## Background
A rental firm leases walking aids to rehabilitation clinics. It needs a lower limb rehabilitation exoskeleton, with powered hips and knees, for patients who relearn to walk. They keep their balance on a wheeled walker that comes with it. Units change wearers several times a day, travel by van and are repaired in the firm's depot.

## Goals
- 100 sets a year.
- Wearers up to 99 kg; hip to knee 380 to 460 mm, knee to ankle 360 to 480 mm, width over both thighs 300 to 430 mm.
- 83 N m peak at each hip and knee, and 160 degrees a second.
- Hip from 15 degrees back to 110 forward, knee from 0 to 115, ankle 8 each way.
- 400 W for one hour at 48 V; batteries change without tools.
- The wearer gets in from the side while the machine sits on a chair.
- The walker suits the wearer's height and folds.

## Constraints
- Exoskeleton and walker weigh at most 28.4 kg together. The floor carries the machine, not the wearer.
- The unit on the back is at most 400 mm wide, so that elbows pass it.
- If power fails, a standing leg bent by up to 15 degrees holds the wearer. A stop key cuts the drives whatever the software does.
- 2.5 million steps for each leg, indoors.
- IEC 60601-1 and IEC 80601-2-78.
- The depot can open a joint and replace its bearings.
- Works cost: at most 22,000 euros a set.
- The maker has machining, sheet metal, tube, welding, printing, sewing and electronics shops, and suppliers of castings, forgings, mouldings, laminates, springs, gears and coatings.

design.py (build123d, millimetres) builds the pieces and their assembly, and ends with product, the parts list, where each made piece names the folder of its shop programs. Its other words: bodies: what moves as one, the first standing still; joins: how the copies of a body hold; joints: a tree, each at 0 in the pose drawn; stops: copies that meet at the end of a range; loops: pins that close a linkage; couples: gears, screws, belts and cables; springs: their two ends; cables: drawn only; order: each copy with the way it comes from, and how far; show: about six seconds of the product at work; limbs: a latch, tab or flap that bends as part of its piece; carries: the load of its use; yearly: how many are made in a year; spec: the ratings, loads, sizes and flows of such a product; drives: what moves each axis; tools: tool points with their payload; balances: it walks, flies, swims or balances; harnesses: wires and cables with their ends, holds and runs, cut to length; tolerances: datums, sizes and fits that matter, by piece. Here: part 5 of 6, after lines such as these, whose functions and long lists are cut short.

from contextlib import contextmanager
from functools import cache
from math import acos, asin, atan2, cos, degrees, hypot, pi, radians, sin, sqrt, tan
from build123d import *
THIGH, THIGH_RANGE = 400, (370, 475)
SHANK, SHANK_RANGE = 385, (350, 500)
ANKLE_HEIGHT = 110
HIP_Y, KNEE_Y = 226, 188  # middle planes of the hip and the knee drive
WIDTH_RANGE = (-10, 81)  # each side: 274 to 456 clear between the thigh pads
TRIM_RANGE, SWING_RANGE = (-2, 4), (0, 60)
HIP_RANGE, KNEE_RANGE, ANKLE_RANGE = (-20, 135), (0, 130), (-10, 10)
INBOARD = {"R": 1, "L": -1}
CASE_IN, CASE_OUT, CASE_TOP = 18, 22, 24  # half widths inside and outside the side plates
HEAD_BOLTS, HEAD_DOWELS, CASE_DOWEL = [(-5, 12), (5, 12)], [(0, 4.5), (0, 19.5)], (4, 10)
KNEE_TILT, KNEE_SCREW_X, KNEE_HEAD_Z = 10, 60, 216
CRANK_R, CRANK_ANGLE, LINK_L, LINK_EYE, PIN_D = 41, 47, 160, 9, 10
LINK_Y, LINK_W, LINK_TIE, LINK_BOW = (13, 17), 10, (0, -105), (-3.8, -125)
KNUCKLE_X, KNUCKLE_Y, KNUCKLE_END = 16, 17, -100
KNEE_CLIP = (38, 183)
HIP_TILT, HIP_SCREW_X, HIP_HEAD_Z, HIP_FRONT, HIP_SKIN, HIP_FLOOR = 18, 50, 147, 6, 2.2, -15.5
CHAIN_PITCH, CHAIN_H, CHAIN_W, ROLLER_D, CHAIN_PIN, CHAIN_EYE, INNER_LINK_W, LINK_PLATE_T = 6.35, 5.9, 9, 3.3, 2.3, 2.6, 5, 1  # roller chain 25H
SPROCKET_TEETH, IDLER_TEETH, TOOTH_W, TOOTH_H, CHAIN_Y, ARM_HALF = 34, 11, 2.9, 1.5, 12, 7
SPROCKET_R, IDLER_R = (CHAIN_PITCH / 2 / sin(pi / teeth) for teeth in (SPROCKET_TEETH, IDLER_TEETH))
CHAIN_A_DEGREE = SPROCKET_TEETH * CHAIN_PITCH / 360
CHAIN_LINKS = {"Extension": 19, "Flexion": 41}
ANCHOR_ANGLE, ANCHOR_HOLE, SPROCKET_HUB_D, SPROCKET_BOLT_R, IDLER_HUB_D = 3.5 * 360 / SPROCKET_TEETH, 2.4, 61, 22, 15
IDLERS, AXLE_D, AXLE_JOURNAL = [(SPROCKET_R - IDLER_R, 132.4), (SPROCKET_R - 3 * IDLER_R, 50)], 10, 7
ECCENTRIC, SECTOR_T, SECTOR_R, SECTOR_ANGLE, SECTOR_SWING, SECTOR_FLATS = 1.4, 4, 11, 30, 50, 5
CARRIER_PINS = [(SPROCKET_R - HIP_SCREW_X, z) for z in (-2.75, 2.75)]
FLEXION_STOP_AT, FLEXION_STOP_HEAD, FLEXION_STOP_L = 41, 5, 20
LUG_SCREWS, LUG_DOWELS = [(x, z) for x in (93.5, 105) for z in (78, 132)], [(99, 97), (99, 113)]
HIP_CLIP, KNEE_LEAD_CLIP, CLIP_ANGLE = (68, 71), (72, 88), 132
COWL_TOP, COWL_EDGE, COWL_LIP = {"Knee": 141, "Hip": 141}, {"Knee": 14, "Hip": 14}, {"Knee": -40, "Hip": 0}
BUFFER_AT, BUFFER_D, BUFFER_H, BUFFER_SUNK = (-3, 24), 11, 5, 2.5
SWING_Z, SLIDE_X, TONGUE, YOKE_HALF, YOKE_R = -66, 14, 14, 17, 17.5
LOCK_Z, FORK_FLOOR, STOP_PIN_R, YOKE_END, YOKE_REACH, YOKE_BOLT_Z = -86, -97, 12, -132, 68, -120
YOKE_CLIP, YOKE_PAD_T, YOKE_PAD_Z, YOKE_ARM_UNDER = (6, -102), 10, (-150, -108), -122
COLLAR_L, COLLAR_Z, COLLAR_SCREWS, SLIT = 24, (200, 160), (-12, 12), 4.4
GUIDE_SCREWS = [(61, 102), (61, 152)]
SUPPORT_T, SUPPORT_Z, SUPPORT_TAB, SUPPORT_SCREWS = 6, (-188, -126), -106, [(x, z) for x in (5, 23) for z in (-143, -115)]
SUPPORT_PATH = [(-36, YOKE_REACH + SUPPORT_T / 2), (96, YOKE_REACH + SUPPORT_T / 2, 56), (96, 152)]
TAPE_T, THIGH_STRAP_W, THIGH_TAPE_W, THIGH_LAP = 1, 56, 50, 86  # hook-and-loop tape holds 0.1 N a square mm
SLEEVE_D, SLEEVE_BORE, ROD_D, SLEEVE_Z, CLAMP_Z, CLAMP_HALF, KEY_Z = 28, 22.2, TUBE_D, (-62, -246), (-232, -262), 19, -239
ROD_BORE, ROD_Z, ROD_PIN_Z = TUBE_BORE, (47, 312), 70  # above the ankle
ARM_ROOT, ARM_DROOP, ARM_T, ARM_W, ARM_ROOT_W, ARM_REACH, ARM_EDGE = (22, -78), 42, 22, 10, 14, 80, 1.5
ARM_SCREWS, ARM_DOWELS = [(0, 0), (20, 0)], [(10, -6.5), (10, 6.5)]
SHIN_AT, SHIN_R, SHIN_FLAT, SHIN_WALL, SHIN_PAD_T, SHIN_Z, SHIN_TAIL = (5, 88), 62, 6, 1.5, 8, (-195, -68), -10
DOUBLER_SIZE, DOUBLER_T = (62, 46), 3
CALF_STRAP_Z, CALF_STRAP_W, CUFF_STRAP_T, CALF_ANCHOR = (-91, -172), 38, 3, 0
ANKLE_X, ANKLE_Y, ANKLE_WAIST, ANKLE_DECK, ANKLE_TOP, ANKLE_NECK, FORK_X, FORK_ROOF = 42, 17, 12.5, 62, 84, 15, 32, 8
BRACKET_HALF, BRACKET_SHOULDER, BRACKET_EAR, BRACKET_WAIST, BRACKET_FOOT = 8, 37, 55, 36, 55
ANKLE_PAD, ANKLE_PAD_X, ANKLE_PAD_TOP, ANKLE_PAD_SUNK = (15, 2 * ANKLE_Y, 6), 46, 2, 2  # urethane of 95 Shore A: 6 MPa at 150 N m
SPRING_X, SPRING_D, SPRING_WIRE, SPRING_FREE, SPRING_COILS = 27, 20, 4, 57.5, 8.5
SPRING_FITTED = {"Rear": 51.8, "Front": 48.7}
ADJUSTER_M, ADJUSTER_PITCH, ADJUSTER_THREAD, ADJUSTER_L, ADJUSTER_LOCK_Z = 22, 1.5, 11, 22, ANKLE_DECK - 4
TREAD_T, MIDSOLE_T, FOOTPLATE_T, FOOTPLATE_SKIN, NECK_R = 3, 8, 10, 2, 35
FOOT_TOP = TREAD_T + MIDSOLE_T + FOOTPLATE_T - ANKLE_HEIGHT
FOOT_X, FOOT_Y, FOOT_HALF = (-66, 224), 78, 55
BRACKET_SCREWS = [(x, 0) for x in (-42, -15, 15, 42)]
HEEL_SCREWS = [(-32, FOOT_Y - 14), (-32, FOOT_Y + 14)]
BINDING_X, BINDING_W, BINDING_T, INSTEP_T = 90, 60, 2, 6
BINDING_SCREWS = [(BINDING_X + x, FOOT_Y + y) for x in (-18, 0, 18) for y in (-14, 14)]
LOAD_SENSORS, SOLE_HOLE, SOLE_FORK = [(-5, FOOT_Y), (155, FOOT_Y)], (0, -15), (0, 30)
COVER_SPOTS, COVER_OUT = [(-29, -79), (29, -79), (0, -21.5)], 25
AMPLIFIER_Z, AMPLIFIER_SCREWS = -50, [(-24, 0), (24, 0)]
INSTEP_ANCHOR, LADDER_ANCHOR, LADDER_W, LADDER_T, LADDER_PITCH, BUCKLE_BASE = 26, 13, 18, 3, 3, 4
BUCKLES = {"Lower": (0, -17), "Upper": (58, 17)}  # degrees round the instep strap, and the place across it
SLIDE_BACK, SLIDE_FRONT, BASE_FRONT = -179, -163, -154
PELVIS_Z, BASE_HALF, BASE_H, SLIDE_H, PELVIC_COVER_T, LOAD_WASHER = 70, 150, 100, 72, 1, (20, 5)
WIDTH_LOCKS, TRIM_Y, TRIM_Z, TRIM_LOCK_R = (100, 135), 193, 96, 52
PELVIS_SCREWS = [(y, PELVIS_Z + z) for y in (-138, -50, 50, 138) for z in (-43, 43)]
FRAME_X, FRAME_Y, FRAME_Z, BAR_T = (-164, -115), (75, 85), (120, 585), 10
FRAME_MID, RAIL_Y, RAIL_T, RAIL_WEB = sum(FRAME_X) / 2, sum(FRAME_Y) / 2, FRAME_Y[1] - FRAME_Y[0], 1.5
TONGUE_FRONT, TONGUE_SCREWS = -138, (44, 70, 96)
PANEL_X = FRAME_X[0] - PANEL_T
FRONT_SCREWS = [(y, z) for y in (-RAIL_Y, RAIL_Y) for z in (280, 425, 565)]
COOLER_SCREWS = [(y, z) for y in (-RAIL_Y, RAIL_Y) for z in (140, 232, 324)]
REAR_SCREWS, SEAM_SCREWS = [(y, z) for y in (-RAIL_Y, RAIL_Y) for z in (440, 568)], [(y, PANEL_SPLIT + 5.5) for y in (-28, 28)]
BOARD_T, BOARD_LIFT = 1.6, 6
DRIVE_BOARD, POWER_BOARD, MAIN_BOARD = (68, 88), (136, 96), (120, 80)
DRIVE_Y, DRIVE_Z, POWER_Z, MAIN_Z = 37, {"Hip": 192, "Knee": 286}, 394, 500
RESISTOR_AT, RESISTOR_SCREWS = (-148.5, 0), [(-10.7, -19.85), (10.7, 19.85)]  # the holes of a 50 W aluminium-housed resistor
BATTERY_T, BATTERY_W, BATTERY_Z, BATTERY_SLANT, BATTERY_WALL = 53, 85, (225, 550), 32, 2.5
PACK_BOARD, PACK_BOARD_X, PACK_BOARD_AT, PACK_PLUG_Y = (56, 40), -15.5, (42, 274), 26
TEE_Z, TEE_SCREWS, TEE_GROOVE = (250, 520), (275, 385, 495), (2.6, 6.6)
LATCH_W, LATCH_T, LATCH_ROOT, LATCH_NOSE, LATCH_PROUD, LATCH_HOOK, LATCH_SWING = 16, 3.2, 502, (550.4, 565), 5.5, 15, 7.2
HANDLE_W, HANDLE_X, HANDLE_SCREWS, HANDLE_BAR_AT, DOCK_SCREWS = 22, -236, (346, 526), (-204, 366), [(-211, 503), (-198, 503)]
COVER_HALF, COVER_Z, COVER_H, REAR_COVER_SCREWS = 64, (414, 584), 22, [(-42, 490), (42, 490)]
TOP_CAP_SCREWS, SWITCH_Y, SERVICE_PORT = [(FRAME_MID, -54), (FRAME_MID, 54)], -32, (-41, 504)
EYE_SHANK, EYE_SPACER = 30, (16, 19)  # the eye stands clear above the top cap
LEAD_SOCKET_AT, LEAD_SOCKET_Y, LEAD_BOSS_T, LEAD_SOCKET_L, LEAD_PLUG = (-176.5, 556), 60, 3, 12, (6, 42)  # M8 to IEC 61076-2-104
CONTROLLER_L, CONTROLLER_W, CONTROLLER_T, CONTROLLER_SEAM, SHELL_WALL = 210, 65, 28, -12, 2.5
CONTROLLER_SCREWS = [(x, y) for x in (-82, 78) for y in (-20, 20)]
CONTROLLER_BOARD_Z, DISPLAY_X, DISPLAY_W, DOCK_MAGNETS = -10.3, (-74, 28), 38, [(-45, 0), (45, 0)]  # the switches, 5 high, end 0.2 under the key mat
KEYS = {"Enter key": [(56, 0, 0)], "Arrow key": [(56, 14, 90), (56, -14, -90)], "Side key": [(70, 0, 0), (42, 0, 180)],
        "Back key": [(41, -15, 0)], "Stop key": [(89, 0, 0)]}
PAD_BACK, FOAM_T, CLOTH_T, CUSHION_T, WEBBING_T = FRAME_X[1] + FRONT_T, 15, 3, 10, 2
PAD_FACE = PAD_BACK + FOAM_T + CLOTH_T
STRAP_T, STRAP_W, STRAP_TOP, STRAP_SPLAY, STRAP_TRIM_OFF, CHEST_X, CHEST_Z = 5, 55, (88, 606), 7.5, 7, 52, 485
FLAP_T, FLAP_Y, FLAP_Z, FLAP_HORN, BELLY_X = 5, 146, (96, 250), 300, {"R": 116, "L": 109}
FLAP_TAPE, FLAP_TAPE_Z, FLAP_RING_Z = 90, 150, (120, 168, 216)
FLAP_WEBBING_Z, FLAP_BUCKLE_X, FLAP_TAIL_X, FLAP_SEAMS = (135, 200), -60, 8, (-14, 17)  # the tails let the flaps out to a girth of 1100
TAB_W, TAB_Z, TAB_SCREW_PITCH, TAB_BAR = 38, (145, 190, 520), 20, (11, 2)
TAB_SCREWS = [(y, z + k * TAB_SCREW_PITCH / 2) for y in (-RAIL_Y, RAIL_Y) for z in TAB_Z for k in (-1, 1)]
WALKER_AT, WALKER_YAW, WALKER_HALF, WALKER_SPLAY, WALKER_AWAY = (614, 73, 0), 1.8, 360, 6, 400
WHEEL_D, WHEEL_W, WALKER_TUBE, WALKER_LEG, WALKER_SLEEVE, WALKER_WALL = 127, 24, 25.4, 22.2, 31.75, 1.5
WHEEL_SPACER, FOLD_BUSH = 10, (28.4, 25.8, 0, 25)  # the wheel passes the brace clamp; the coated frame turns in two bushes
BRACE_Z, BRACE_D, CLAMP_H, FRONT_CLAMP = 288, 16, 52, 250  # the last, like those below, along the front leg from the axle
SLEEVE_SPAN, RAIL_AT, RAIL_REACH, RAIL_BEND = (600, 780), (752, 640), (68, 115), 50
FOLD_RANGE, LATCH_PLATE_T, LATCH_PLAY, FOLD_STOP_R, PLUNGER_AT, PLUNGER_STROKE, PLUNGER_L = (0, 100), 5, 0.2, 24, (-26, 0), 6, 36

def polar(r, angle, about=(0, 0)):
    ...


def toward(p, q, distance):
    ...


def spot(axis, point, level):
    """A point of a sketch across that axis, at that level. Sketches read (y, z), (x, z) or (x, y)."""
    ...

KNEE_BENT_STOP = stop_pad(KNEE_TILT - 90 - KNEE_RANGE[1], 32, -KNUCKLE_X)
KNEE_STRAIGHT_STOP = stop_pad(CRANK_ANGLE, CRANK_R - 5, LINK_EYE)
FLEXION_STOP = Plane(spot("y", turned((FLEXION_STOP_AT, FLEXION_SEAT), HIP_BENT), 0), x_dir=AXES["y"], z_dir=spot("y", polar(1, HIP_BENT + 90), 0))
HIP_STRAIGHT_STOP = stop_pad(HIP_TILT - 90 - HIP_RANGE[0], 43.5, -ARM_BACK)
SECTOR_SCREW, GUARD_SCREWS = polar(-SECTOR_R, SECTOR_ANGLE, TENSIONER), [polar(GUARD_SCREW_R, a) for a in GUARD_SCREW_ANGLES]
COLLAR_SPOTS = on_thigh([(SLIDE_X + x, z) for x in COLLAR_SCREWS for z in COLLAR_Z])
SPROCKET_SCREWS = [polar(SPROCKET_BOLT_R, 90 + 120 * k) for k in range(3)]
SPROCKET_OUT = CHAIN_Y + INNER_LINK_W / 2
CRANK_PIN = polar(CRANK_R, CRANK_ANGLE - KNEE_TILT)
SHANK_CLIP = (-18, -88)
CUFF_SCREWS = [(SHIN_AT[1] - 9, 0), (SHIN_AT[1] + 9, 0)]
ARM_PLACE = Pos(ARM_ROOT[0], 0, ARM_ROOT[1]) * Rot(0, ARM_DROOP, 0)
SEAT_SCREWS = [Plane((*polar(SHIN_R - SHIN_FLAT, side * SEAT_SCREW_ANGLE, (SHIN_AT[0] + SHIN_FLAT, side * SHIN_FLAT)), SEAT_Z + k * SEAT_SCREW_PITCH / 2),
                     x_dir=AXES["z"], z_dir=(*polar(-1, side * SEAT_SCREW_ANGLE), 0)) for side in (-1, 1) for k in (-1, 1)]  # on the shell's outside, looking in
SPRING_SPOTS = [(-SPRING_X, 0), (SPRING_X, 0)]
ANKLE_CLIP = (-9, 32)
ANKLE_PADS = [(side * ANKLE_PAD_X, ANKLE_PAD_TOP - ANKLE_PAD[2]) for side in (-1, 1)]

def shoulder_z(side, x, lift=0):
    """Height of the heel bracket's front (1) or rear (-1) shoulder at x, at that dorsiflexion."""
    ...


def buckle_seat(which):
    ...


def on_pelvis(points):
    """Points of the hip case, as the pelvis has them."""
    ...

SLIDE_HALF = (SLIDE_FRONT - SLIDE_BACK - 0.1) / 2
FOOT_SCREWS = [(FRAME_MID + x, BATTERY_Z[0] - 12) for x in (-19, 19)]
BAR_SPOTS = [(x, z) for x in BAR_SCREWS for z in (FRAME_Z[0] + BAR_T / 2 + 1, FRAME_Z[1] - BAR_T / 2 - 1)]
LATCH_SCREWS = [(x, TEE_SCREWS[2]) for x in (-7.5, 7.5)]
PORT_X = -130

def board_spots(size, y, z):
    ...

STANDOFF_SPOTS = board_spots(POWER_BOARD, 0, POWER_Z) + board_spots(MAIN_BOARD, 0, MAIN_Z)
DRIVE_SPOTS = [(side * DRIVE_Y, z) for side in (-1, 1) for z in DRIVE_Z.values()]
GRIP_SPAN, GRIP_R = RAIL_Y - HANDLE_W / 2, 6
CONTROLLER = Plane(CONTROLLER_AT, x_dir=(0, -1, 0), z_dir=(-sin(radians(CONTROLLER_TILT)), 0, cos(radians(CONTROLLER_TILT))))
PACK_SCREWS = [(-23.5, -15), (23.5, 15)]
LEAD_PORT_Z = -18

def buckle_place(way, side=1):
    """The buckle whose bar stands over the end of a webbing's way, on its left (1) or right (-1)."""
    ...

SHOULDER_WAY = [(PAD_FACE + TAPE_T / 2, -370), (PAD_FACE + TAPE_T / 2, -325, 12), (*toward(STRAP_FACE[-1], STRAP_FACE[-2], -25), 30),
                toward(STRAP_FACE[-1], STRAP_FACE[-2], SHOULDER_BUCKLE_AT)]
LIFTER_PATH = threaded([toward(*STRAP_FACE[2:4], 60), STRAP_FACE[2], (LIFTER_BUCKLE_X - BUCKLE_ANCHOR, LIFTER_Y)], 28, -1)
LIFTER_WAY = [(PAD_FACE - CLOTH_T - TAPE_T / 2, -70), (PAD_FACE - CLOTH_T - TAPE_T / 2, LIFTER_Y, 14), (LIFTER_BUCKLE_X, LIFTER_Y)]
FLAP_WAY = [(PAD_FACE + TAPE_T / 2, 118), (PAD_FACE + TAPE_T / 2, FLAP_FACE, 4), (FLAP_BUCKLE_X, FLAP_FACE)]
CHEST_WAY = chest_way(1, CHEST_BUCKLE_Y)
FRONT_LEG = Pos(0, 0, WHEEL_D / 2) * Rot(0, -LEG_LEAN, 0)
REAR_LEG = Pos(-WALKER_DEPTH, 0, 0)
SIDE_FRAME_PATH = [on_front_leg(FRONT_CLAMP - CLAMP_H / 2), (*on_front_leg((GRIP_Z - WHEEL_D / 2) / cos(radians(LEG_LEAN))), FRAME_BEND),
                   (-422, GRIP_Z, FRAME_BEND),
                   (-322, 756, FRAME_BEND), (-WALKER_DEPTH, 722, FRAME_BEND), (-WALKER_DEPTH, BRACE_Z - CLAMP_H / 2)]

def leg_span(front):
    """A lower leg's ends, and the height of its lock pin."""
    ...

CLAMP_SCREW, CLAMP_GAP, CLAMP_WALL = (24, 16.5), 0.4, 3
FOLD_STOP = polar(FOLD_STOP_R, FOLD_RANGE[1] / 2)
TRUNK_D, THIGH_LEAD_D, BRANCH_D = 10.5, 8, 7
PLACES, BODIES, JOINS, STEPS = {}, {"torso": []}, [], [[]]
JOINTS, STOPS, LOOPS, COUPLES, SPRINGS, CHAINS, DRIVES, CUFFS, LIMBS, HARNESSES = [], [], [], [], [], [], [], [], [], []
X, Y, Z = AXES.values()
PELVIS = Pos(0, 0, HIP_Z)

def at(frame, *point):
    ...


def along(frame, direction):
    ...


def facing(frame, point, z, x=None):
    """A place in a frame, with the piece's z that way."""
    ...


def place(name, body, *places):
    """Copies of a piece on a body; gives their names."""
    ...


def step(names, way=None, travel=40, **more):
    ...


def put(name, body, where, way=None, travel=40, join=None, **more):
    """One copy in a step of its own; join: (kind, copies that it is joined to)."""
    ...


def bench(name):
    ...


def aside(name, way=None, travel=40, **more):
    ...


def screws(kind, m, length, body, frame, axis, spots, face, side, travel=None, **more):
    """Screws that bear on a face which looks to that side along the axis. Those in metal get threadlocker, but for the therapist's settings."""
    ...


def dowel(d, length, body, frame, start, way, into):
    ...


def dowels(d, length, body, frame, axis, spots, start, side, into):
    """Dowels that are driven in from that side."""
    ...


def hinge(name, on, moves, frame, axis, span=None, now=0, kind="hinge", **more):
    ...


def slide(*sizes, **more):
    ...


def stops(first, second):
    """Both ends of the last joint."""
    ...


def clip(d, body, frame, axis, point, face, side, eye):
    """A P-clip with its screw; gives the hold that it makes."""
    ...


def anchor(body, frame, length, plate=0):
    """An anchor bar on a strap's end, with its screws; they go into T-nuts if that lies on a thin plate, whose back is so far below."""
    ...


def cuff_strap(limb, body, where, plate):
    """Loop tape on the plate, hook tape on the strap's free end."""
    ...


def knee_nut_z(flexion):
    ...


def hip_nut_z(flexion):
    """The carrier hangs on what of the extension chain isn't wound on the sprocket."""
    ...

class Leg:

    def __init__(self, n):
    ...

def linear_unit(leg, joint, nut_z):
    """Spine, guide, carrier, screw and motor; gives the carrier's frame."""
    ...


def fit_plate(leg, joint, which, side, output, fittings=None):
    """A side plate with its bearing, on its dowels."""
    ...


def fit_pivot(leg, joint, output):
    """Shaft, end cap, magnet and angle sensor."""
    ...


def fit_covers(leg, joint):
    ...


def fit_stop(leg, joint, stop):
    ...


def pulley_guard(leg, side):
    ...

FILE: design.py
def chain_end(leg, chain, body, lug, side, pin, heading):
    """A connecting link: its pins go outward through the lug, and pliers press the cover plate on. Gives its place."""
    frame = leg.case["Hip"]
    where = facing(frame, spot("y", pin, -side * CHAIN_Y), Y * -side, spot("y", polar(1, heading), 0))
    link = put(f"{chain} chain end", body, where, Y * -side, CHAIN_W - 1, ("linked", lug))
    put("Link cover plate", body, where, Y * side, 5, ("press", link))
    return where


def chain_anchors(leg):
    """For each chain: which way it winds on the sprocket, and the angle at which it is pinned."""
    arm = HIP_TILT - 90 - leg.flexion
    return {"Extension": (-1, arm + ANCHOR_ANGLE), "Flexion": (1, 360 + arm - ANCHOR_ANGLE)}


def hip_chains(leg, on_carrier, on_sprocket):
    """On each side of the screw: the extension chain, straight to the sprocket, and the flexion chain, over both idlers. Each pulls 1.27 kN at peak."""
    frame, (case, nut, arm) = leg.case["Hip"], (f"hip {part} {leg.n}" for part in ("case", "nut", "arm"))
    leaves = degrees(atan2(IDLERS[1][1], IDLERS[1][0]) + acos((SPROCKET_R + IDLER_R) / hypot(*IDLERS[1])))

    def wrap(about, r, angles, turn, y):
        return [[case, at(frame, spot("y", polar(r, a, about), y)), along(frame, spot("y", polar(1, a + 90 * turn), 0))] for a in angles]

    def spread(start, end):
        count = int(abs(end - start) // 50) + 1
        return [start + (end - start) * k / count for k in range(count)]

    for (side, chain), first in on_carrier.items():
        y, last, (turn, angle) = -side * CHAIN_Y, on_sprocket[side, chain], chain_anchors(leg)[chain]
        way = [*wrap(IDLERS[0], IDLER_R, (0, 90, 180), 1, y), *wrap(IDLERS[1], IDLER_R, (0, leaves - 180), -1, y)] if turn > 0 else []
        way += wrap((0, 0), SPROCKET_R, spread(leaves if turn > 0 else 0, angle - turn * 360 / SPROCKET_TEETH), turn, y)
        way = [[nut, at(first, CHAIN_PITCH, 0, 0), along(first, X)], *way, [arm, at(last, CHAIN_PITCH, 0, 0), along(last, -X)]]
        for row in (-1, 1):  # the two rows of plates, with the teeth between them
            CHAINS.append([[body, point + Y * (row * (INNER_LINK_W / 2 + 0.1)), heading] for body, point, heading in way])


def hip_module(leg):
    """The chains are pinned on in the open: to the loose sprockets, and to the carrier before either side plate is on."""
    n, s, frame = leg.n, leg.s, leg.case["Hip"]
    case, arm, nut, nut_z = f"hip case {n}", f"hip arm {n}", f"hip nut {n}", hip_nut_z(leg.flexion)
    linear_unit(leg, "Hip", nut_z)
    carrier, on_sprocket = next(copy for copy in BODIES[nut] if copy.startswith("Hip carrier")), {}
    with bench(f"hip output {n}"):
        link = put(f"Hip arm {n}", arm, leg.thigh)
        put("Hinge bush", arm, facing(leg.thigh, (SLIDE_X, 0, SWING_Z), X), along(leg.thigh, X), 15, ("press", link))
        for side in (-1, 1):
            where = facing(leg.thigh, (0, 0, 0), Y * side, X * -side)
            with aside(f"sprocket and chains {n} {side:+}", Y * side, 12):
                sprocket = put("Hip sprocket", arm, where)
                for chain, (turn, angle) in chain_anchors(leg).items():
                    heading = angle - turn * (90 + 180 / SPROCKET_TEETH)
                    on_sprocket[side, chain] = chain_end(leg, chain, arm, sprocket, side, polar(SPROCKET_R, angle), heading)
            screws("Countersunk", 5, 14, arm, where, "z", SPROCKET_SCREWS, SPROCKET_OUT, 1)
    on_carrier = {(side, chain): chain_end(leg, chain, nut, carrier, side, (SPROCKET_R, nut_z + z), heading)
                  for side in (-1, 1) for chain, (_, z), heading in zip(CHAIN_LINKS, CARRIER_PINS, (-90, 90))}
    with aside(f"hip front {n}", along(frame, Y), 40):
        leg.copies["Hip wall"] = put("Hip wall", case, frame)
        put("Flexion stop", case, frame * Location(FLEXION_STOP), along(frame, FLEXION_STOP.z_dir), FLEXION_STOP_L + 2)
    fit_stop(leg, "Hip", HIP_STRAIGHT_STOP)
    fit_plate(leg, "Hip", "outer", s, arm, pulley_guard)
    step([f"@hip output {n}"], Y * s, 45)
    hinge(f"hip {n}", case, arm, leg.hip, -Y, HIP_RANGE, leg.flexion)
    slide(f"hip stroke {n}", case, nut, frame * Pos(HIP_SCREW_X, 0, nut_z), Z)
    COUPLES.insert(-1, {"follows": f"hip stroke {n}", "drive": f"hip {n}", "ratio": -CHAIN_A_DEGREE, "cable": True})
    axles = [facing(frame, spot("y", p, 0), Y * -s, -X) for p in IDLERS]
    for where, name, axle in zip(axles, (f"upper idler {n}", f"lower idler {n}"), ("Tensioner axle", "Idler axle")):
        under_head = [along(frame, Z * -3)] * (where is axles[0])
        with aside(name, path=[*under_head, Y * s * 45]):
            idler = put("Idler", name, where)
            for side in (-1, 1):
                put("Hinge bush", name, where * Pos(0, 0, side * (CHAIN_Y - 1)), along(where, Z * side), 15, ("press", idler))
        put(axle, case, where, Y * s, 50)
        hinge(name, case, name, where, Z)
    hip_chains(leg, on_carrier, on_sprocket)
    fit_plate(leg, "Hip", "inner", -s, arm, pulley_guard)
    put("Tensioner sector", case, axles[0] * Pos(ECCENTRIC, 0, CASE_OUT + SECTOR_T / 2) * leg.flip, Y * s, 10)
    screws("Button", 5, 8, case, frame, "y", [SECTOR_SCREW], -s * (CASE_OUT + SECTOR_T), -s)
    fit_pivot(leg, "Hip", arm)
    with aside(f"hip mount {n}", Y * s, 20):
        bracket = put(f"Hip bracket {n}", case, leg.hip)
        for p in on_pelvis(LUG_DOWELS):
            dowel(5, 16, case, leg.hip, spot("y", p, s * (ARM_HALF + 8)), Y * -s, bracket)
    screws("Cap", 6, 25, case, frame, "y", LUG_SCREWS, s * ARM_HALF, s)
    leg.holds["hip case"] = clip(TRUNK_D, case, frame, "y", HIP_CLIP, -s * CASE_OUT, -s, spot("y", polar(1, CLIP_ANGLE), 0))
    leg.copies |= {"arm": link, "bracket": bracket}


def knee_module(leg):
    n, s, frame = leg.n, leg.s, leg.case["Knee"]
    case, shank, link, nut_z = f"knee case {n}", f"shank {n}", f"knee link {n}", knee_nut_z(leg.bend)
    carried = linear_unit(leg, "Knee", nut_z)
    pin = polar(CRANK_R, CRANK_ANGLE - leg.bend)
    lean = carried * Rot(0, degrees(asin((KNEE_SCREW_X - pin[0]) / LINK_L)), 0)
    for side in (-1, 1):
        if side > 0:
            with aside(f"knee output {n}", Y, 45):
                crank = put("Knee crank", shank, leg.shank)
                dowel(PIN_D, 35, shank, leg.shank, spot("y", CRANK_PIN, -17.5), Y, crank)
        where = facing(lean, (0, side * sum(LINK_Y) / 2, 0), Y, -X)
        with aside(f"knee link {n} {side:+}", Y * side, 15):
            bar = put("Knee link", link, where)
            for y in (0, -LINK_L):
                put("Link bush", link, where * Pos(0, y, 0), Y, 6, ("press", bar))
        if side < 0:
            put("Link spacer", link, lean * Pos(spot("y", LINK_TIE, 0)) * Rot(90, 0, 0), Y, 10)
        screws("Countersunk", 3, 12, link, where, "z", [LINK_TIE], 2 * side, side)
    leg.copies["Knee wall"] = put("Knee wall", case, frame, Y, 40)
    fit_stop(leg, "Knee", KNEE_BENT_STOP)
    fit_stop(leg, "Knee", KNEE_STRAIGHT_STOP)
    fit_plate(leg, "Knee", "inner", s, shank)
    fit_plate(leg, "Knee", "outer", -s, shank, thigh_clamps)
    fit_pivot(leg, "Knee", shank)
    leg.holds["knee hood"] = clip(THIGH_LEAD_D, case, frame, "y", KNEE_CLIP, -s * CASE_OUT, -s, X)
    leg.holds["knee case"] = clip(BRANCH_D, case, frame, "y", KNEE_LEAD_CLIP, -s * CASE_OUT, -s, spot("y", polar(1, CLIP_ANGLE + 15), 0))
    leg.copies["crank"] = crank
    hinge(f"knee {n}", case, shank, leg.knee, Y, KNEE_RANGE, leg.bend)
    slide(f"knee stroke {n}", case, f"knee nut {n}", carried, Z)
    hinge(f"knee trunnion {n}", f"knee nut {n}", link, carried, Y)
    LOOPS.append({"between": [link, shank], "at": at(frame, spot("y", pin, 0)), "axis": Y})


def clamp_place(leg, z):
    return leg.knee * Pos(SLIDE_X, -leg.s * (HIP_Y - KNEE_Y), z) * leg.flip


def thigh_clamps(leg, side):
    case = f"knee case {leg.n}"
    leg.copies["clamps"] = [put("Thigh clamp", case, clamp_place(leg, z), Y * side, 10) for z in COLLAR_Z]
    screws("Countersunk", 5, 10, case, leg.case["Knee"], "y", COLLAR_SPOTS, side * CASE_IN, -side)


def upper_thigh(leg):
    n, s, frame = leg.n, leg.s, leg.thigh
    thigh, down, front = f"thigh {n}", along(frame, -Z), SLIDE_X + YOKE_HALF
    yoke = put(f"Thigh yoke {n}", thigh, frame, down, 50)
    put("Hinge screw", thigh, facing(frame, (front, 0, SWING_Z), X), along(frame, X), 41)
    stop_pin = dowel(6, 32, thigh, frame, (SLIDE_X - 16, 0, SWING_Z + STOP_PIN_R), X, yoke)
    lock = facing(frame, (front, 0, LOCK_Z), X, Z)  # it is drawn upward when the robot sits
    put("Lock pin", f"lock pin {n}", lock, along(lock, Z), 38)
    hinge(f"swing-out {n}", f"hip arm {n}", thigh, frame * Pos(SLIDE_X, 0, SWING_Z), X * -s, SWING_RANGE, after=leg.raised | {f"swing lock {n}": 26},
          holds_by=[BODIES[f"lock pin {n}"][0], leg.copies["arm"]])
    stops(stop_pin, leg.copies["arm"])
    slide(f"swing lock {n}", thigh, f"lock pin {n}", lock, Z, (0, 38), comes_out=True, holds_by=[BODIES[f"lock pin {n}"][0], yoke])
    leg.copies["tube"] = put("Thigh tube", thigh, frame * Pos(SLIDE_X, 0, 0) * leg.turn, down, 30, ("glue", yoke))
    dowel(6, 32, thigh, frame, (SLIDE_X - 16, 0, YOKE_BOLT_Z), X, yoke)
    leg.holds["yoke"] = clip(THIGH_LEAD_D, thigh, frame, "x", (s * YOKE_CLIP[0], YOKE_CLIP[1]), front, 1, Vector(0, s * cos(radians(25)), -sin(radians(25))))


def thigh_slide(leg):
    n, case = leg.n, f"knee case {leg.n}"
    for z in COLLAR_Z:
        screws("Cap", 5, 16, case, clamp_place(leg, z), "y", [(-22, 0)], -7, -1)
    key, = screws("Cap", 5, 8, case, clamp_place(leg, COLLAR_Z[0]), "y", [(0, 0)], -17, -1)
    slide(f"thigh length {n}", f"thigh {n}", case, clamp_place(leg, COLLAR_Z[0]) * leg.flip, -Z, THIGH_RANGE, THIGH, after=leg.raised,
          holds_by=[leg.copies["clamps"][0], leg.copies["tube"]])
    stops(key, leg.copies["tube"])


def lower_leg(leg):
    n, s, frame = leg.n, leg.s, leg.shank
    shank, ankle, down, up = f"shank {n}", f"ankle body {n}", along(frame, -Z), along(frame, Z)
    sleeve = put("Shank sleeve", shank, frame * leg.turn, down, 45, ("glue", leg.copies["crank"]))
    clamp = put("Shank clamp", shank, frame, down, 20, ("clamp", sleeve))
    body_place = leg.ankle * leg.turn
    with aside(f"ankle and foot {n}", down, 220):
        foot(leg)
        fork = put("Ankle body", ankle, body_place, up, 35)
        put("Hinge screw", ankle, facing(body_place, (0, -ANKLE_Y, 0), -Y), Y * -s, 41)
        for (x, _), (which, length) in zip(SPRING_SPOTS, SPRING_FITTED.items()):
            side = x / SPRING_X
            rise = max(shoulder_z(side, x + k * SPRING_D / 2, leg.lift) for k in (-1, 1))
            spring = put(f"{which} ankle spring", ankle, leg.ankle * Pos(x, 0, rise), up, 65)
            put("Spring adjuster", ankle, leg.ankle * Pos(x, 0, rise + length), up, 20)
            way = X * side
            put("Adjuster lock", ankle, facing(leg.ankle, way * ANKLE_X + Z * ADJUSTER_LOCK_Z, way), along(leg.ankle, way), 6)
            SPRINGS.append({"copy": spring, "from": [f"foot {n}", at(leg.ankle, x, 0, shoulder_z(side, x, leg.lift))],
                            "to": [ankle, at(leg.ankle, x, 0, rise + length)]})
        rod = put("Shank rod", ankle, body_place, up, 42, ("glue", fork))
        dowel(6, 28, ankle, leg.ankle, (0, -14, ROD_PIN_Z), Y, fork)
        leg.holds["ankle"] = clip(BRANCH_D, ankle, leg.ankle, "y", ANKLE_CLIP, -s * ANKLE_WAIST, -s, -X)
    screws("Cap", 5, 18, shank, frame, "y", [(-22, KEY_Z), (-22, CLAMP_Z[1] + 7)], -9, -1)
    key, = screws("Cap", 5, 10, shank, frame, "y", [(0, KEY_Z)], -s * CLAMP_HALF, -s)
    slide(f"shank length {n}", shank, ankle, frame * Pos(0, 0, KEY_Z), -Z, SHANK_RANGE, SHANK, after=leg.raised, holds_by=[clamp, rod])
    stops(key, rod)
    hinge(f"ankle {n}", ankle, f"foot {n}", leg.ankle, -Y, ANKLE_RANGE, leg.lift, after=leg.raised)
    pads = [copy for copy in BODIES[f"foot {n}"] if copy.startswith("Ankle pad")]
    STOPS.extend({"joint": f"ankle {n}", "at": v, "between": [copy, fork]} for v, copy in zip(JOINTS[-1]["range"], pads))
    leg.holds["shank"] = clip(BRANCH_D, shank, frame, "y", SHANK_CLIP, -s * KNUCKLE_Y, -s, X)


def foot(leg):
    n, s, frame = leg.n, leg.s, leg.foot
    body, up, shared = f"foot {n}", along(leg.foot, Z), leg.foot * leg.turn
    under = FOOT_TOP - FOOTPLATE_T
    plate = put(f"Footplate {n}", body, frame)
    bracket = put("Heel bracket", body, shared, up, 10)
    put("Hinge bush", body, facing(frame, (0, 0, 0), Y), Y * -s, 18, ("press", bracket))
    for p in ANKLE_PADS:
        put("Ankle pad", body, facing(frame, spot("y", p, 0) + Z * (ANKLE_PAD[2] / 2), Y), up, 10, ("glue", bracket))
    screws("Countersunk", 5, 20, body, frame, "z", BRACKET_SCREWS, under, -1)
    put("Heel stop", body, facing(frame, (0, s * FOOT_Y, FOOT_TOP), -Y), up, 10)
    binding_place = facing(frame, (BINDING_X, s * FOOT_Y, FOOT_TOP), X)
    put("Binding plate", body, binding_place, up, 10)
    screws("Button", 4, 6, body, frame, "z", [(x, s * y) for x, y in HEEL_SCREWS + BINDING_SCREWS], FOOT_TOP + BINDING_T, 1)
    leg.copies["amplifier"] = put("Foot amplifier board", body, facing(shared, (0, 1, AMPLIFIER_Z), -Y), Y * -s, 15)
    screws("Button", 3, 8, body, shared, "y", [(x, AMPLIFIER_Z + z) for x, z in AMPLIFIER_SCREWS], 1 - BOARD_T, -1)
    midsole = put("Midsole", body, frame * Pos(0, 0, under - MIDSOLE_T / 2) * leg.flip, -up, 10, ("glue", plate))
    leg.copies["load sensors"] = [put("Load sensor", body, frame * Pos(x, s * y, under - MIDSOLE_T), -up, 10, ("glue", plate)) for x, y in LOAD_SENSORS]
    put("Tread", body, frame * Pos(0, 0, TREAD_T / 2 - ANKLE_HEIGHT) * leg.flip, -up, 10, ("glue", midsole))
    binding(body, binding_place * Rot(0, 90 + 90 * s, 0))


def binding(body, frame):
    """x outboard, y up."""
    with aside(f"instep strap of {body}", along(frame, Y), 40):
        put("Instep strap", body, frame)
        for which in BUCKLES:
            where = frame * Location(buckle_seat(which))
            put("Ratchet buckle", body, where, along(where, Z), 10)
            screws("Button", 4, 10, body, where, "z", [(0, 0)], -INSTEP_T, -1)
    anchor(body, facing(frame, (-FOOT_HALF - INSTEP_T, INSTEP_ANCHOR, 0), -X), 10, INSTEP_T + BINDING_T)
    for which, (_, z) in BUCKLES.items():
        put(f"{which} ladder strap", body, frame, in_place="threaded")
        put("T-nut", body, facing(frame, (FOOT_HALF - BINDING_T, LADDER_ANCHOR, z), X), along(frame, -X), 8)
        screws("Button", 4, 6, body, frame, "x", [(LADDER_ANCHOR, z)], FOOT_HALF + LADDER_T, 1)

def leg_covers(leg):
    n, s = leg.n, leg.s
    for joint in ("Hip", "Knee"):
        fit_covers(leg, joint)
    buffer = leg.unit["Knee"] * Pos(BUFFER_AT[0], -s * BUFFER_AT[1], COWL_TOP["Knee"] - BUFFER_SUNK)
    put("Cowl buffer", f"knee case {n}", buffer, along(buffer, Z), 6, ("glue", f"Knee outer cowl {n}-1"))
    put(f"Cable guide {n}", f"knee case {n}", leg.knee, Y * -s, 35)
    screws("Button", 3, 8, f"knee case {n}", leg.knee, "y", GUIDE_SCREWS, -s * (CASE_OUT + 4), -s)
    put("Ankle cover", f"foot {n}", leg.foot * leg.turn, Y * -s, 20)
    screws("Button", 3, 10, f"foot {n}", leg.foot * leg.turn, "y", COVER_SPOTS, -BRACKET_HALF - 4, -1)


def leg_cuffs(leg):
    n, s, thigh, shank = leg.n, leg.s, f"thigh {leg.n}", f"shank {leg.n}"
    with aside(f"thigh cuff {n}", Y * s, 10):
        support, strap = put(f"Thigh support {n}", thigh, leg.thigh), leg.thigh * Pos(0, 0, sum(SUPPORT_Z) / 2) * leg.flip
        webbing = cuff_strap("Thigh", thigh, strap, support)
        loop, _ = (put(f"Tail {kind} tape", thigh, strap, join=("sew", webbing), in_place="threaded") for kind in ("loop", "hook"))
        JOINS.append([loop, support, "linked"])
    screws("Button", 5, 16, thigh, leg.thigh, "y", SUPPORT_SCREWS, s * (YOKE_REACH + SUPPORT_T), s)
    put(f"Thigh pad {n}", thigh, leg.thigh, along(leg.thigh, Vector(-1, s, 0).normalized()), 10, ("glue", support))
    arm, shin = leg.shank * ARM_PLACE * leg.flip, leg.shank * Pos(0, s * SHIN_AT[1], 0)
    dowels(*CASE_DOWEL, shank, arm, "y", ARM_DOWELS, CASE_DOWEL[1] / 2 - KNUCKLE_Y, -1, leg.copies["crank"])
    put("Cuff arm", shank, arm, Y * -s, 10)
    screws("Button", 6, 25, shank, arm, "y", ARM_SCREWS, -KNUCKLE_Y - ARM_ROOT_W, -1)
    with aside(f"shin cuff {n}", along(arm, -X), 15):
        put("Cuff seat", shank, shin)
        shell = put("Shin shell", shank, shin, along(shin, -X), 15)
        put("Shin doubler", shank, shin, along(shin, -X), 15)
        for plane in SEAT_SCREWS:
            screws("Countersunk", 4, 12, shank, shin * Location(plane), "z", [(0, 0)], SHIN_WALL + DOUBLER_T, 1)
        for z in CALF_STRAP_Z:
            strap = shin * Pos(0, 0, z) * leg.flip
            cuff_strap("Calf", shank, strap, shell)
            anchor(shank, facing(strap, (CALF_ANCHOR, SHIN_R + CUFF_STRAP_T, 0), Y), 8, CUFF_STRAP_T + SHIN_WALL)
        put("Shin pad", shank, shin, join=("glue", shell), in_place="wound")
    screws("Countersunk", 5, 20, shank, arm, "x", CUFF_SCREWS, ARM_REACH + ARM_W, 1)
    # the thigh, and the shank with the foot, of a wearer of 99 kg
    CUFFS.extend([{"on": support, "at": at(leg.thigh, SUPPORT_PATH[2][0], s * SUPPORT_PATH[2][1], sum(SUPPORT_Z) / 2), "payload_kg": 10},
                  {"on": shell, "at": at(shin, SHIN_AT[0] + SHIN_R, 0, sum(SHIN_Z) / 2), "payload_kg": 6}])


def lock_screws(length, body, spots):
    """They clamp a width slide across its slots, on thick washers."""
    back = SLIDE_FRONT - 2 * SLIDE_HALF
    step(place("Load washer", body, *[facing(PELVIS, spot("x", p, back), -X) for p in spots]), -X, 10)
    return screws("Cap", 8, length, body, PELVIS, "x", spots, back - LOAD_WASHER[1], -1)


def width_slide(leg):
    n, s, body = leg.n, leg.s, f"width slide {leg.n}"
    where = PELVIS * Pos(SLIDE_FRONT - SLIDE_HALF, 0, 0) * Rot(0, 0, 90 + 90 * s)
    bar = put("Width slide", body, where, -X, 25)
    put("Abduction bush", body, facing(where, (0, TRIM_Y, TRIM_Z), X), -X, 25, ("press", bar))
    locks = lock_screws(30, "torso", [(-s * y, PELVIS_Z) for y in WIDTH_LOCKS])
    slide(f"hip width {n}", "torso", body, where * Pos(0, WIDTH_LOCKS[0], PELVIS_Z), Y, WIDTH_RANGE, holds_by=[locks[0], bar])
    STOPS.extend({"joint": f"hip width {n}", "at": v, "between": [lock, bar]} for v, lock in zip(WIDTH_RANGE, locks[::-1]))
    leg.copies["slide"] = bar


def hang_leg(leg):
    n, s, case = leg.n, leg.s, f"hip case {leg.n}"
    pin = facing(PELVIS, (SLIDE_BACK, -s * TRIM_Y, TRIM_Z), -X)
    hinge(f"abduction {n}", f"width slide {n}", case, pin * Pos(0, 0, -SLIDE_HALF), Z * s, TRIM_RANGE, after=leg.raised)
    trim = JOINTS[-1]
    with aside(f"hip module {n}", X, 40):
        hip_module(leg)
    put("Abduction screw", case, pin, -X, 45)
    lock, = lock_screws(35, case, [(-s * TRIM_Y, TRIM_Z - TRIM_LOCK_R)])
    trim["holds_by"] = [lock, leg.copies["slide"]]
    STOPS.extend({"joint": trim["name"], "at": v, "between": trim["holds_by"]} for v in TRIM_RANGE)
    upper_thigh(leg)
    with aside(f"knee module {n}", along(leg.thigh, -Z), 190):
        knee_module(leg)
    thigh_slide(leg)
    lower_leg(leg)


def on_panel(y, z):
    return facing(PELVIS, (FRAME_X[0] + BOARD_LIFT, y, z), X)


def back_frame():
    put("Pelvic base", "torso", PELVIS)
    for leg in LEGS:
        put(f"Back rail {leg.n}", "torso", PELVIS, X, 20)
        screws("Countersunk", 5, 20, "torso", PELVIS, "x", [(-leg.s * RAIL_Y, z) for z in TONGUE_SCREWS], SLIDE_FRONT, -1)
        width_slide(leg)
    put("Pelvic cover", "torso", PELVIS, -X, 15)
    screws("Button", 4, 8, "torso", PELVIS, "x", PELVIS_SCREWS, SLIDE_BACK - PELVIC_COVER_T, -1)
    put("Bottom bar", "torso", PELVIS * Pos(0, 0, FRAME_Z[0]), X, 55)
    put("Top bar", "torso", PELVIS * Pos(0, 0, FRAME_Z[1] - BAR_T), Z, 15)
    for leg in LEGS:
        screws("Countersunk", 4, 16, "torso", PELVIS, "y", BAR_SPOTS, -leg.s * FRAME_Y[1], -leg.s)
        where = PELVIS * Pos(PORT_X, -leg.s * DRIVE_Y, FRAME_Z[0])
        leg.holds["port"] = {"by": put("Grommet", "torso", where, -Z, 15, ("snap", "Bottom bar-1")), "at": at(where, 0, 0, BAR_T / 2), "along": Z}
    put("Brake resistor", "torso", RESISTOR_PLACE, Z, 20)
    screws("Button", 3, 8, "torso", RESISTOR_PLACE, "z", RESISTOR_SCREWS, 2, 1, 30)
    put("Cooling panel", "torso", PELVIS, -X, 15)
    screws("Button", 3, 8, "torso", PELVIS, "x", COOLER_SCREWS, PANEL_X, -1)
    with aside("rear panel", -X, 15):
        panel = put("Rear panel", "torso", PELVIS)
        standoffs = place("Standoff", "torso", *[facing(PELVIS, spot("x", p, PANEL_X), X) for p in STANDOFF_SPOTS])
        step(standoffs, -X, 10)
        nuts = place("Clinch nut", "torso", *[facing(PELVIS, spot("x", p, FRAME_X[0]), X) for p in REAR_COVER_SCREWS])
        step(nuts, X, 5)
        JOINS.extend([copy, panel, "press"] for copy in standoffs + nuts)  # clinched
    screws("Button", 3, 8, "torso", PELVIS, "x", REAR_SCREWS, PANEL_X, -1)
    screws("Button", 3, 6, "torso", PELVIS, "x", SEAM_SCREWS, PANEL_X, -1)
    for leg in LEGS:
        for joint, z in DRIVE_Z.items():
            put("Gap pad", "torso", on_panel(-leg.s * DRIVE_Y, z), X, 50, ("glue", "Cooling panel-1"))
            leg.copies[f"{joint} drive"] = put("Servo drive board", "torso", on_panel(-leg.s * DRIVE_Y, z), X, 50)
    put("Power board", "torso", on_panel(0, POWER_Z), X, 50)
    put("Main board", "torso", on_panel(0, MAIN_Z), X, 50)
    spots = STANDOFF_SPOTS + [p for y, z in DRIVE_SPOTS for p in board_spots(DRIVE_BOARD, y, z)]
    screws("Button", 3, 6, "torso", PELVIS, "x", spots, FRAME_X[0] + BOARD_LIFT + BOARD_T, 1)
    put("Modem", "torso", MODEM_PLACE, -X, 10, ("glue", panel))
    put("Bus terminator", "torso", TERMINATOR_PLACE, -Y, 15, ("glue", "Back rail L-1"))
    with aside("top cap", Z, 20):
        put("Top cap", "torso", PELVIS)
        put("Main switch", "torso", SWITCH_PLACE, Z, 30)
        put("Switch nut", "torso", SWITCH_PLACE, -Z, 25)
    screws("Cap", 4, 12, "torso", PELVIS, "z", TOP_CAP_SCREWS, FRAME_Z[1] + 4, 1)
    put("Eye spacer", "torso", PELVIS * Pos(FRAME_MID, 0, FRAME_Z[1]), Z, 25)
    put("Hanging eye", "torso", PELVIS * Pos(FRAME_MID, 0, FRAME_Z[1] + EYE_SPACER[1]), Z, 35)
    for leg in LEGS:
        side, out = battery_side(leg), Y * -leg.s
        put("Battery guide", "torso", side, out, 10)
        screws("Countersunk", 4, 16, "torso", side, "y", [(0, z) for z in TEE_SCREWS], 6, 1)
        leg.copies["latch"] = put("Battery latch", "torso", side, -out, 22)
        screws("Button", 3, 8, "torso", side, "y", LATCH_SCREWS, -RAIL_T - LATCH_T, -1)
        rest = leg.copies["battery foot"] = put("Battery foot", "torso", side, out, 10)
        screws("Cap", 4, 12, "torso", PELVIS, "y", FOOT_SCREWS, -leg.s * (FRAME_Y[1] + 4), -leg.s)
        leg.copies["socket"] = put("Pack socket", "torso", side * Pos(0, PACK_PLUG_Y, BATTERY_Z[0] - 10), Z, 15, ("glue", rest))


def battery_side(leg):
    return PELVIS * Pos(FRAME_MID, -leg.s * FRAME_Y[1], 0) * Rot(0, 0, 90 + 90 * leg.s)


def battery(leg):
    side, body, latch = battery_side(leg), f"battery {leg.n}", f"battery latch {leg.n}"
    lid_way = along(side, X)
    with aside(body, Z, 380):
        case = put("Battery case", body, side)
        leg.copies["plug"] = put("Pack plug", body, side * Pos(0, PACK_PLUG_Y, BATTERY_Z[0]), lid_way, 20, ("glue", case))
        leg.copies["cells"] = put("Cell pack", body, side, lid_way, 55, ("glue", case))
        board = facing(side, (PACK_BOARD_X, *PACK_BOARD_AT), X)
        leg.copies["pack board"] = put("Pack protection board", body, board, lid_way, 50)
        leg.copies["pack screws"] = screws("Tapping", 2.9, 9.5, body, board, "z", PACK_SCREWS, BOARD_T, 1)
        put("Battery lid", body, side, lid_way, 30, ("glue", case))
    LIMBS.append({"name": latch, "of": leg.copies["latch"], "box": [[-LATCH_W, -2 * RAIL_T, LATCH_ROOT], [LATCH_W, RAIL_T, LATCH_NOSE[1] + 1]],
                  "at": at(side, 0, -RAIL_T - LATCH_T / 2, LATCH_ROOT), "axis": lid_way, "range": [0, LATCH_SWING]})
    # The latch keeps it on its foot; once lifted, it is in the hand or drops back.
    slide(body, "torso", body, side * Pos(0, TEE_GROOVE[0], TEE_Z[1]), Z, (0, TEE_Z[1] - BATTERY_Z[0] + 5), comes_out=True,
          after={latch: LATCH_SWING}, holds_by="hand")
    STOPS.append({"joint": body, "at": 0, "between": [case, leg.copies["battery foot"]]})


def handle_frame():
    with aside("rear cover", -X, 25):
        cover = put("Rear cover", "torso", PELVIS)
        put("Lead socket", "torso", LEAD_SOCKET_PLACE, -Y, 22)
        put("Lead socket nut", "torso", LEAD_SOCKET_PLACE, Y, 12)
    put("Port cover", "torso", PELVIS, -X, 6, ("press", cover))
    screws("Button", 3, 20, "torso", PELVIS, "x", REAR_COVER_SCREWS, PANEL_X - 16.5, -1)
    with aside("handle frame", -X, 30):
        dock = put("Controller dock", "torso", PELVIS)
        for p in DOCK_MAGNETS:
            put("Dock magnet", "torso", HANDSET * Pos(*p, -CONTROLLER_T - 3), CONTROLLER.z_dir, 5, ("glue", dock))
        for side in (-1, 1):
            for p in DOCK_SCREWS:
                put("Insert M5", "torso", facing(PELVIS, spot("y", p, side * GRIP_SPAN), Y * side), Y * side, 10, ("press", dock))
            put("Handle " + ("R" if side < 0 else "L"), "torso", PELVIS * Pos(0, side * RAIL_Y, 0), Y * side, 10)
            if side < 0:
                put("Handle bar", "torso", PELVIS, -Z, 30)
            screws("Countersunk", 5, 30, "torso", PELVIS, "y", [HANDLE_BAR_AT, *DOCK_SCREWS], side * (RAIL_Y + HANDLE_W / 2), side)
    screws("Cap", 5, 12, "torso", PELVIS, "x", [(y, z) for y in (-RAIL_Y, RAIL_Y) for z in HANDLE_SCREWS], PANEL_X - 4.5, -1, 20)


def hand_controller():
    """The lead goes through the open bottom shell, gets its housing and is plugged before the top goes on; its other end plugs in from outside."""
    out = CONTROLLER.z_dir
    with aside("hand controller", out, 30):
        bottom = put("Controller bottom", "torso", HANDSET)
        relief = put("Bend relief", "torso", facing(HANDSET, (-CONTROLLER_L / 2, 0, LEAD_PORT_Z), -X), Y, 10, ("snap", bottom))
        lead = put("Coiled lead", "torso", PELVIS, join=("glue", relief), in_place="threaded")
        with aside("display board", out, 20):
            board = put("Controller board", "torso", HANDSET * Pos(0, 0, CONTROLLER_BOARD_Z))
            put("Display", "torso", HANDSET * Pos(sum(DISPLAY_X) / 2, 0, CONTROLLER_BOARD_Z + BOARD_T), out, 5, ("glue", board))
        with aside("controller face", out, 20):
            top = put("Controller top", "torso", HANDSET)
            with aside("keypad", -out, 20):
                mat = put("Key mat", "torso", HANDSET, join=("glue", top))
                for name, spots in KEYS.items():
                    for x, y, angle in spots:
                        put(name, "torso", HANDSET * Pos(x, y, 0) * Rot(0, 0, angle), out, 5, ("glue", mat))
        screws("Tapping", 2.9, 9.5, "torso", HANDSET, "z", CONTROLLER_SCREWS, CONTROLLER_BOARD_Z - 2, -1)
        for k, p in enumerate(DOCK_MAGNETS):
            magnet = put("Dock magnet", "torso", HANDSET * Pos(*p, -CONTROLLER_T), -out, 5, ("glue", bottom))
            JOINS.append([magnet, f"Dock magnet-{k + 1}", "magnet"])
    put("Lead plug", "torso", LEAD_SOCKET_PLACE, Y, 8, ("crimp", lead))


def ladder_lock(webbing, width, frame, plane, host, cloth, tab=None):
    """A buckle that is sewn into a tab on its host, and the webbing from the back cloth, which is threaded round its other bar; gives the tab."""
    where = frame * Location(plane)
    buckle = put(f"Buckle {width} mm", "torso", where, along(where, Z), 8)
    tab = put(tab or f"Buckle tab {width} mm", "torso", frame if tab else where * Rot(90, 0, 0), join=("sew", host, buckle), in_place="threaded")
    put(webbing, "torso", frame, join=("sew", cloth), in_place="threaded")
    return tab


def soft_goods():
    spots = [PELVIS * Pos(0, 0, z) * Rot(turn, 0, 0) for turn in (0, 180) for z in TAB_Z]
    tabs = place("Anchor tab", "torso", *spots)
    step(tabs, X, 10)
    step(place("Anchor bar", "torso", *[facing(PELVIS, (PAD_BACK + WEBBING_T, y, z), X) for y in (-RAIL_Y, RAIL_Y) for z in TAB_Z]), X, 20)
    screws("Button", 4, 10, "torso", PELVIS, "x", TAB_SCREWS, PAD_BACK + WEBBING_T + TAB_BAR[1], 1)
    foam = put("Back foam", "torso", PELVIS, join=("glue", "Front panel-1"), in_place="threaded")
    cloth = put("Back cloth", "torso", PELVIS, X, 20, ("sew", *tabs))
    JOINS.append([cloth, foam, "glue"])
    for name, y, z in (("Back cushion", -31, 400), ("Back cushion", 31, 400), ("Lumbar cushion", 0, 242), ("Lumbar cushion", 0, 156)):
        put(name, "torso", PELVIS * Pos(PAD_FACE, y, z), X, 20, ("glue", cloth))
    lower = put("Lower pad", "torso", PELVIS * Pos(PAD_FACE, 0, 60), X, 20, ("sew", cloth))
    put("Pull loop", "torso", PELVIS, -Z, 40, ("sew", lower))
    flaps = {n: put(f"Torso flap {n}", "torso", PELVIS, in_place="wound") for n in "LR"}
    for n, kind, x in (("L", "loop", FLAP_T / 2), ("R", "hook", -FLAP_T / 2 - TAPE_T)):  # they close the flaps, and hold 800 N
        put(f"Flap {kind} tape", "torso", PELVIS * Pos(BELLY_X[n] + x, 0, FLAP_TAPE_Z), join=("sew", flaps[n]), in_place="threaded")
    straps = []
    for leg in LEGS:
        for z in FLAP_WEBBING_Z:
            ladder_lock("Flap webbing", 50, PELVIS * Pos(0, 0, z) * Rot(90 + 90 * leg.s, 0, 0), buckle_place(FLAP_WAY), flaps[leg.n], cloth)
        for z in FLAP_RING_Z:
            where = facing(PELVIS, (4, -leg.s * (FLAP_Y + FLAP_T / 2), z), Y * -leg.s)
            put("D-ring", "torso", where, Y * -leg.s, 8)
            put("Ring tab", "torso", where * Rot(90, 0, 0), Y * -leg.s, 8, ("sew", flaps[leg.n]))
        where = PELVIS * Pos(0, -leg.s * STRAP_TOP[0], STRAP_TOP[1]) * Rot(90 - leg.s * STRAP_SPLAY, 0, 0)
        straps.append(put("Shoulder strap", "torso", where, X, 20, ("sew", cloth)))
        ladder_lock("Shoulder webbing", 25, where, buckle_place(SHOULDER_WAY, -1), straps[-1], cloth)
        trim, (stop, bend) = where * Pos(0, 0, leg.s * STRAP_TRIM_OFF), LIFTER_PATH[:2]
        put("Strap piping", "torso", trim, X, 20, ("sew", straps[-1]))
        lifter = ladder_lock("Lifter webbing", 25, trim, buckle_place(LIFTER_WAY), straps[-1], cloth, "Load lifter")
        slope = degrees(atan2(stop[1] - bend[1], stop[0] - bend[0]))
        put("Strap keeper", "torso", trim * Pos(toward(stop, bend, 9)) * Rot(0, 0, slope + 90) * Pos(TAPE_T / 2, 0), X, 10, ("sew", lifter))
    chest = PELVIS * Pos(0, 0, CHEST_Z)
    buckle = chest * Location(buckle_place(CHEST_WAY))
    with aside("chest strap, right half", X, 20):
        catch = put("Chest buckle socket", "torso", buckle)
        JOINS.append([put("Chest tab", "torso", chest, join=("sew", catch), in_place="threaded"), straps[0], "sew"])
    put("Chest buckle plug", "torso", buckle, Y, 30, ("snap", catch))
    put("Chest strap", "torso", chest, join=("sew", straps[1]), in_place="threaded")


def walker():
    """It stands on the floor in front of the wearer."""
    stand = Pos(WALKER_AT) * Rot(0, 0, WALKER_YAW)
    front = stand * FRONT_LEG
    up, ahead = along(front, Z), along(front, X)
    posts = {side: front * Pos(0, side * WALKER_HALF, 0) * Rot(0, 0, -side * WALKER_SPLAY) for side in (-1, 1)}
    rails = [put("Walker upper rail", "walker", front * Pos(0, 0, RAIL_AT[0]) * Rot(90, 0, 0))]
    drop = Vector(RAIL_REACH[1] - RAIL_REACH[0], 0, RAIL_AT[1] - RAIL_AT[0]).normalized()
    strut = put("Walker strut", "walker", facing(front, (RAIL_REACH[0], 0, RAIL_AT[0]), drop, Y.cross(drop)), along(front, drop), 20, ("weld", rails[0]))
    rails.append(put("Walker lower rail", "walker", front * Pos(0, 0, RAIL_AT[1]) * Rot(90, 0, 0), along(front, drop), 20, ("weld", strut)))
    plates = {}
    for side, post in posts.items():
        sleeve = put("Walker sleeve", "walker", post, -ahead, 20, ("weld", *rails))
        plates[side] = put("Walker latch plate", "walker", post * Pos(0, 0, SLEEVE_SPAN[1] + LATCH_PLATE_T / 2), up, 10, ("weld", sleeve))
        for z, way in ((SLEEVE_SPAN[0], -up), (SLEEVE_SPAN[1] + LATCH_PLATE_T - FOLD_BUSH[3], up)):  # after welding and coating
            put("Walker bush", "walker", post * Pos(0, 0, z), way, 30, ("glue", sleeve))
    for (side, post), n in zip(posts.items(), "RL"):
        walker_side(n, side, post, plates[side])


def walker_side(n, side, post, latch_plate):
    plane, up, body, latch = post * FRONT_LEG.inverse(), along(post, Z), f"walker side {n}", f"walker latch {n}"
    rear, upper = plane * REAR_LEG, post * Pos(0, 0, SLEEVE_SPAN[1] + LATCH_PLATE_T + LATCH_PLAY)
    plunger = upper * Pos(*PLUNGER_AT)
    with aside(body, up, 600):
        frame = put("Walker side frame", body, plane)
        put("Walker plunger plate", body, upper * Pos(0, 0, LATCH_PLATE_T / 2) * Rot(90 + 90 * side, 0, 0), -up, 620, ("weld", frame))
        for k, distance in ((1, 140), (3, 121)):
            p, q = SIDE_FRAME_PATH[k:k + 2]
            way = (spot("y", q, 0) - spot("y", p, 0)).normalized()
            put("Walker grip", body, facing(plane, spot("y", toward(p, q, distance), 0), way), join=("glue", frame), along=frame)
        put("Walker collar", body, upper * Pos(0, 0, LATCH_PLATE_T), along(post, X), 30, ("snap", frame))
    (housing,), (pin,) = place("Plunger body", body, plunger), place("Plunger pin", latch, plunger)
    step([housing, pin], up, 15)
    with aside(latch, up, 12):
        lever = put("Walker lever", latch, plunger * Pos(0, 0, PLUNGER_L + LATCH_PLAY))
        put("Insert M5", latch, facing(plunger, (0, 0, PLUNGER_L + LATCH_PLAY), -Z), -up, 10, ("press", lever))
    stop = put("Fold stop", body, facing(upper, (FOLD_STOP[0], -side * FOLD_STOP[1], -6), -Z), -up, 13)
    hinge(f"walker fold {n}", "walker", body, post * Pos(0, 0, sum(SLEEVE_SPAN) / 2), Z * side, FOLD_RANGE,
          after={"walker": WALKER_AWAY, latch: PLUNGER_STROKE}, holds_by=[pin, latch_plate])
    stops(stop, latch_plate)
    slide(latch, body, latch, plunger, Z, (0, PLUNGER_STROKE), holds_by=[pin, housing])
    stops(pin, housing)
    brace = put("Walker brace", body, plane, along(plane, Y * side), 30)
    for where in (post * Pos(0, 0, FRONT_CLAMP) * Rot(0, 0, 180), rear * Pos(0, 0, BRACE_Z)):
        halves = [where, where * Rot(180, 0, 0)]
        for half in halves:
            put("Walker clamp", body, half, along(half, Y), 20, ("clamp", frame, brace))
        for half in halves:
            screws("Tapping", 4.2, 16, body, half, "y", [CLAMP_SCREW], 4, 1, 35)
    for name, where in ((f"Walker front leg {n}", post), ("Walker rear leg", rear)):
        leg = put(name, body, where, along(where, -Z), 180)
        put("Leg pin", body, facing(where, (-15, 0, leg_span(where is post)[2]), X), along(where, X), 32, ("snap", leg))
    put("Walker tip", body, rear, along(rear, -Z), 50, ("press", leg))
    straight = post * Rot(0, 0, side * WALKER_SPLAY)
    put("Walker leg plug", body, straight, -up, 30)
    axle = facing(straight, (0, -side * (WALKER_LEG / 2 + WHEEL_SPACER), 0), Y * -side)
    put("Wheel spacer", body, axle, along(axle, Z), 10)
    put("Axle sleeve", body, axle, along(axle, Z), 10)
    put("Walker wheel", f"walker wheel {n}", axle * Pos(0, 0, (WHEEL_W + 1) / 2), along(axle, Z), 30)
    screws("Cap", 8, 70, body, axle, "z", [(0, 0)], WHEEL_W + 1, 1)
    put("Axle nut", body, facing(axle, (0, 0, -WALKER_LEG - WHEEL_SPACER), -Z), along(axle, -Z), 15)
    hinge(f"walker wheel {n}", body, f"walker wheel {n}", axle * Pos(0, 0, WHEEL_W / 2), Z)


LEGS = [Leg("R"), Leg("L")]
HANDSET = PELVIS * Location(CONTROLLER)
MODEM_PLACE = facing(PELVIS, (PANEL_X, 0, 515), -X)
TERMINATOR_PLACE = facing(PELVIS, (-134, FRAME_Y[1] - RAIL_WEB, 300), -Y, Z)
SWITCH_PLACE = PELVIS * Pos(FRAME_MID, SWITCH_Y, FRAME_Z[1] + 18)
LEAD_SOCKET_PLACE = facing(PELVIS, spot("y", LEAD_SOCKET_AT, LEAD_SOCKET_Y), Y)
RESISTOR_PLACE = PELVIS * Pos(*RESISTOR_AT, FRAME_Z[0] + BAR_T)

back_frame()
for leg in LEGS:
    hang_leg(leg)
WIRED = STEPS[0][-1]["put"][0]
for leg in LEGS:
    leg_covers(leg)
    leg_cuffs(leg)
handle_frame()
hand_controller()
put("Front panel", "torso", PELVIS, X, 20)
screws("Button", 3, 6, "torso", PELVIS, "x", FRONT_SCREWS, PAD_BACK, 1)
for leg in LEGS:
    battery(leg)
soft_goods()
slide("walker", "torso", "walker", Pos(WALKER_AT), X, (0, WALKER_AWAY), loose=True)  # it stands free, and the wearer pushes it
with aside("walker", X, WALKER_AWAY):
    walker()


# ================================================================ wiring
PHASES = {"U": "black", "V": "brown", "W": "grey"}
ENCODER = {"+5V": "red", "ENC_A": "white", "ENC_B": "grey", "ENC_Z": "violet", "GND": "black"}
ANGLE = {"+3V3": "orange", "ANGLE": "yellow", "GND": "black"}
SOLE = {"+3V3": "orange", "HEEL": "green", "TOE": "blue", "GND": "black"}
BRAKE = {"BRAKE_48V": "red", "BRAKE": "brown"}
BUS = {"BUS_12V": "red", "CAN_H": "yellow", "CAN_L": "green", "GND": "black", "GATE_12V": "orange"}
HANDSET_CORES = {"HAND_12V": "red", "CAN_H": "yellow", "CAN_L": "green", "STOP": "white", "GND": "black", "START": "blue"}
SCREENED_D = {3: 2.4, 4: 2.6, 5: 2.8}  # by the number of cores, with an FEP jacket


def socket(board, ref, **more):
    return {"board": board, "ref": ref, **more}


def end(copy, by, frame, point, out, row, **more):
    return {"on": copy, "by": by, "at": at(frame, Vector(point)), "out": along(frame, out), "row": along(frame, row), **more}


def cores(nets, start, finish, size="AWG26 PTFE", amps=0.05, first=(1, 1)):
    return [[net, f"{start}.{first[0] + k}", f"{finish}.{first[1] + k}", f"{size} {colour}", amps] for k, (net, colour) in enumerate(nets.items())]


def screened(nets, start, finish, first=1):
    """A sensor's own cable; its screen is crimped with the ground core at the drive, and left open at the sensor."""
    return {"kind": f"{len(nets)}x0.08 screened robot cable", "d": SCREENED_D[len(nets)], "from": start, "to": finish,
            "cores": [[net, str(first + k), str(1 + k), colour, 0.05] for k, (net, colour) in enumerate(nets.items())]}


def run(start, length, finish, *points, **more):
    return {"via": [start, length, *points, finish], **more}


def harness(name, ends, runs, wires, holds=None, after=WIRED, **more):
    HARNESSES.append({"name": name, "after": after, "ends": ends, "holds": holds or {}, "runs": runs, "wires": wires, **more})


def jumper(name, ends, nets, *way, size="AWG26 PTFE", amps=0.05, after=WIRED, **more):
    """Wires from one end to another; way: free lengths, points and holds in turn."""
    start, finish = ends
    holds = {f"hold {k}": stop for k, stop in enumerate(way) if isinstance(stop, dict)}
    via = [start, *[f"hold {k}" if isinstance(stop, dict) else stop for k, stop in enumerate(way)], finish]
    harness(name, ends, [{"via": via, **more}], cores(nets, start, finish, size, amps), holds, after)


def on_rail(n, x, z, d):
    """A bundle of that diameter, taped in a pocket of a back rail."""
    return {"by": "tape", "on": f"Back rail {n}-1", "at": at(PELVIS, x, -INBOARD[n] * (FRAME_Y[1] - RAIL_WEB - d / 2 - 0.2), z), "along": Z}
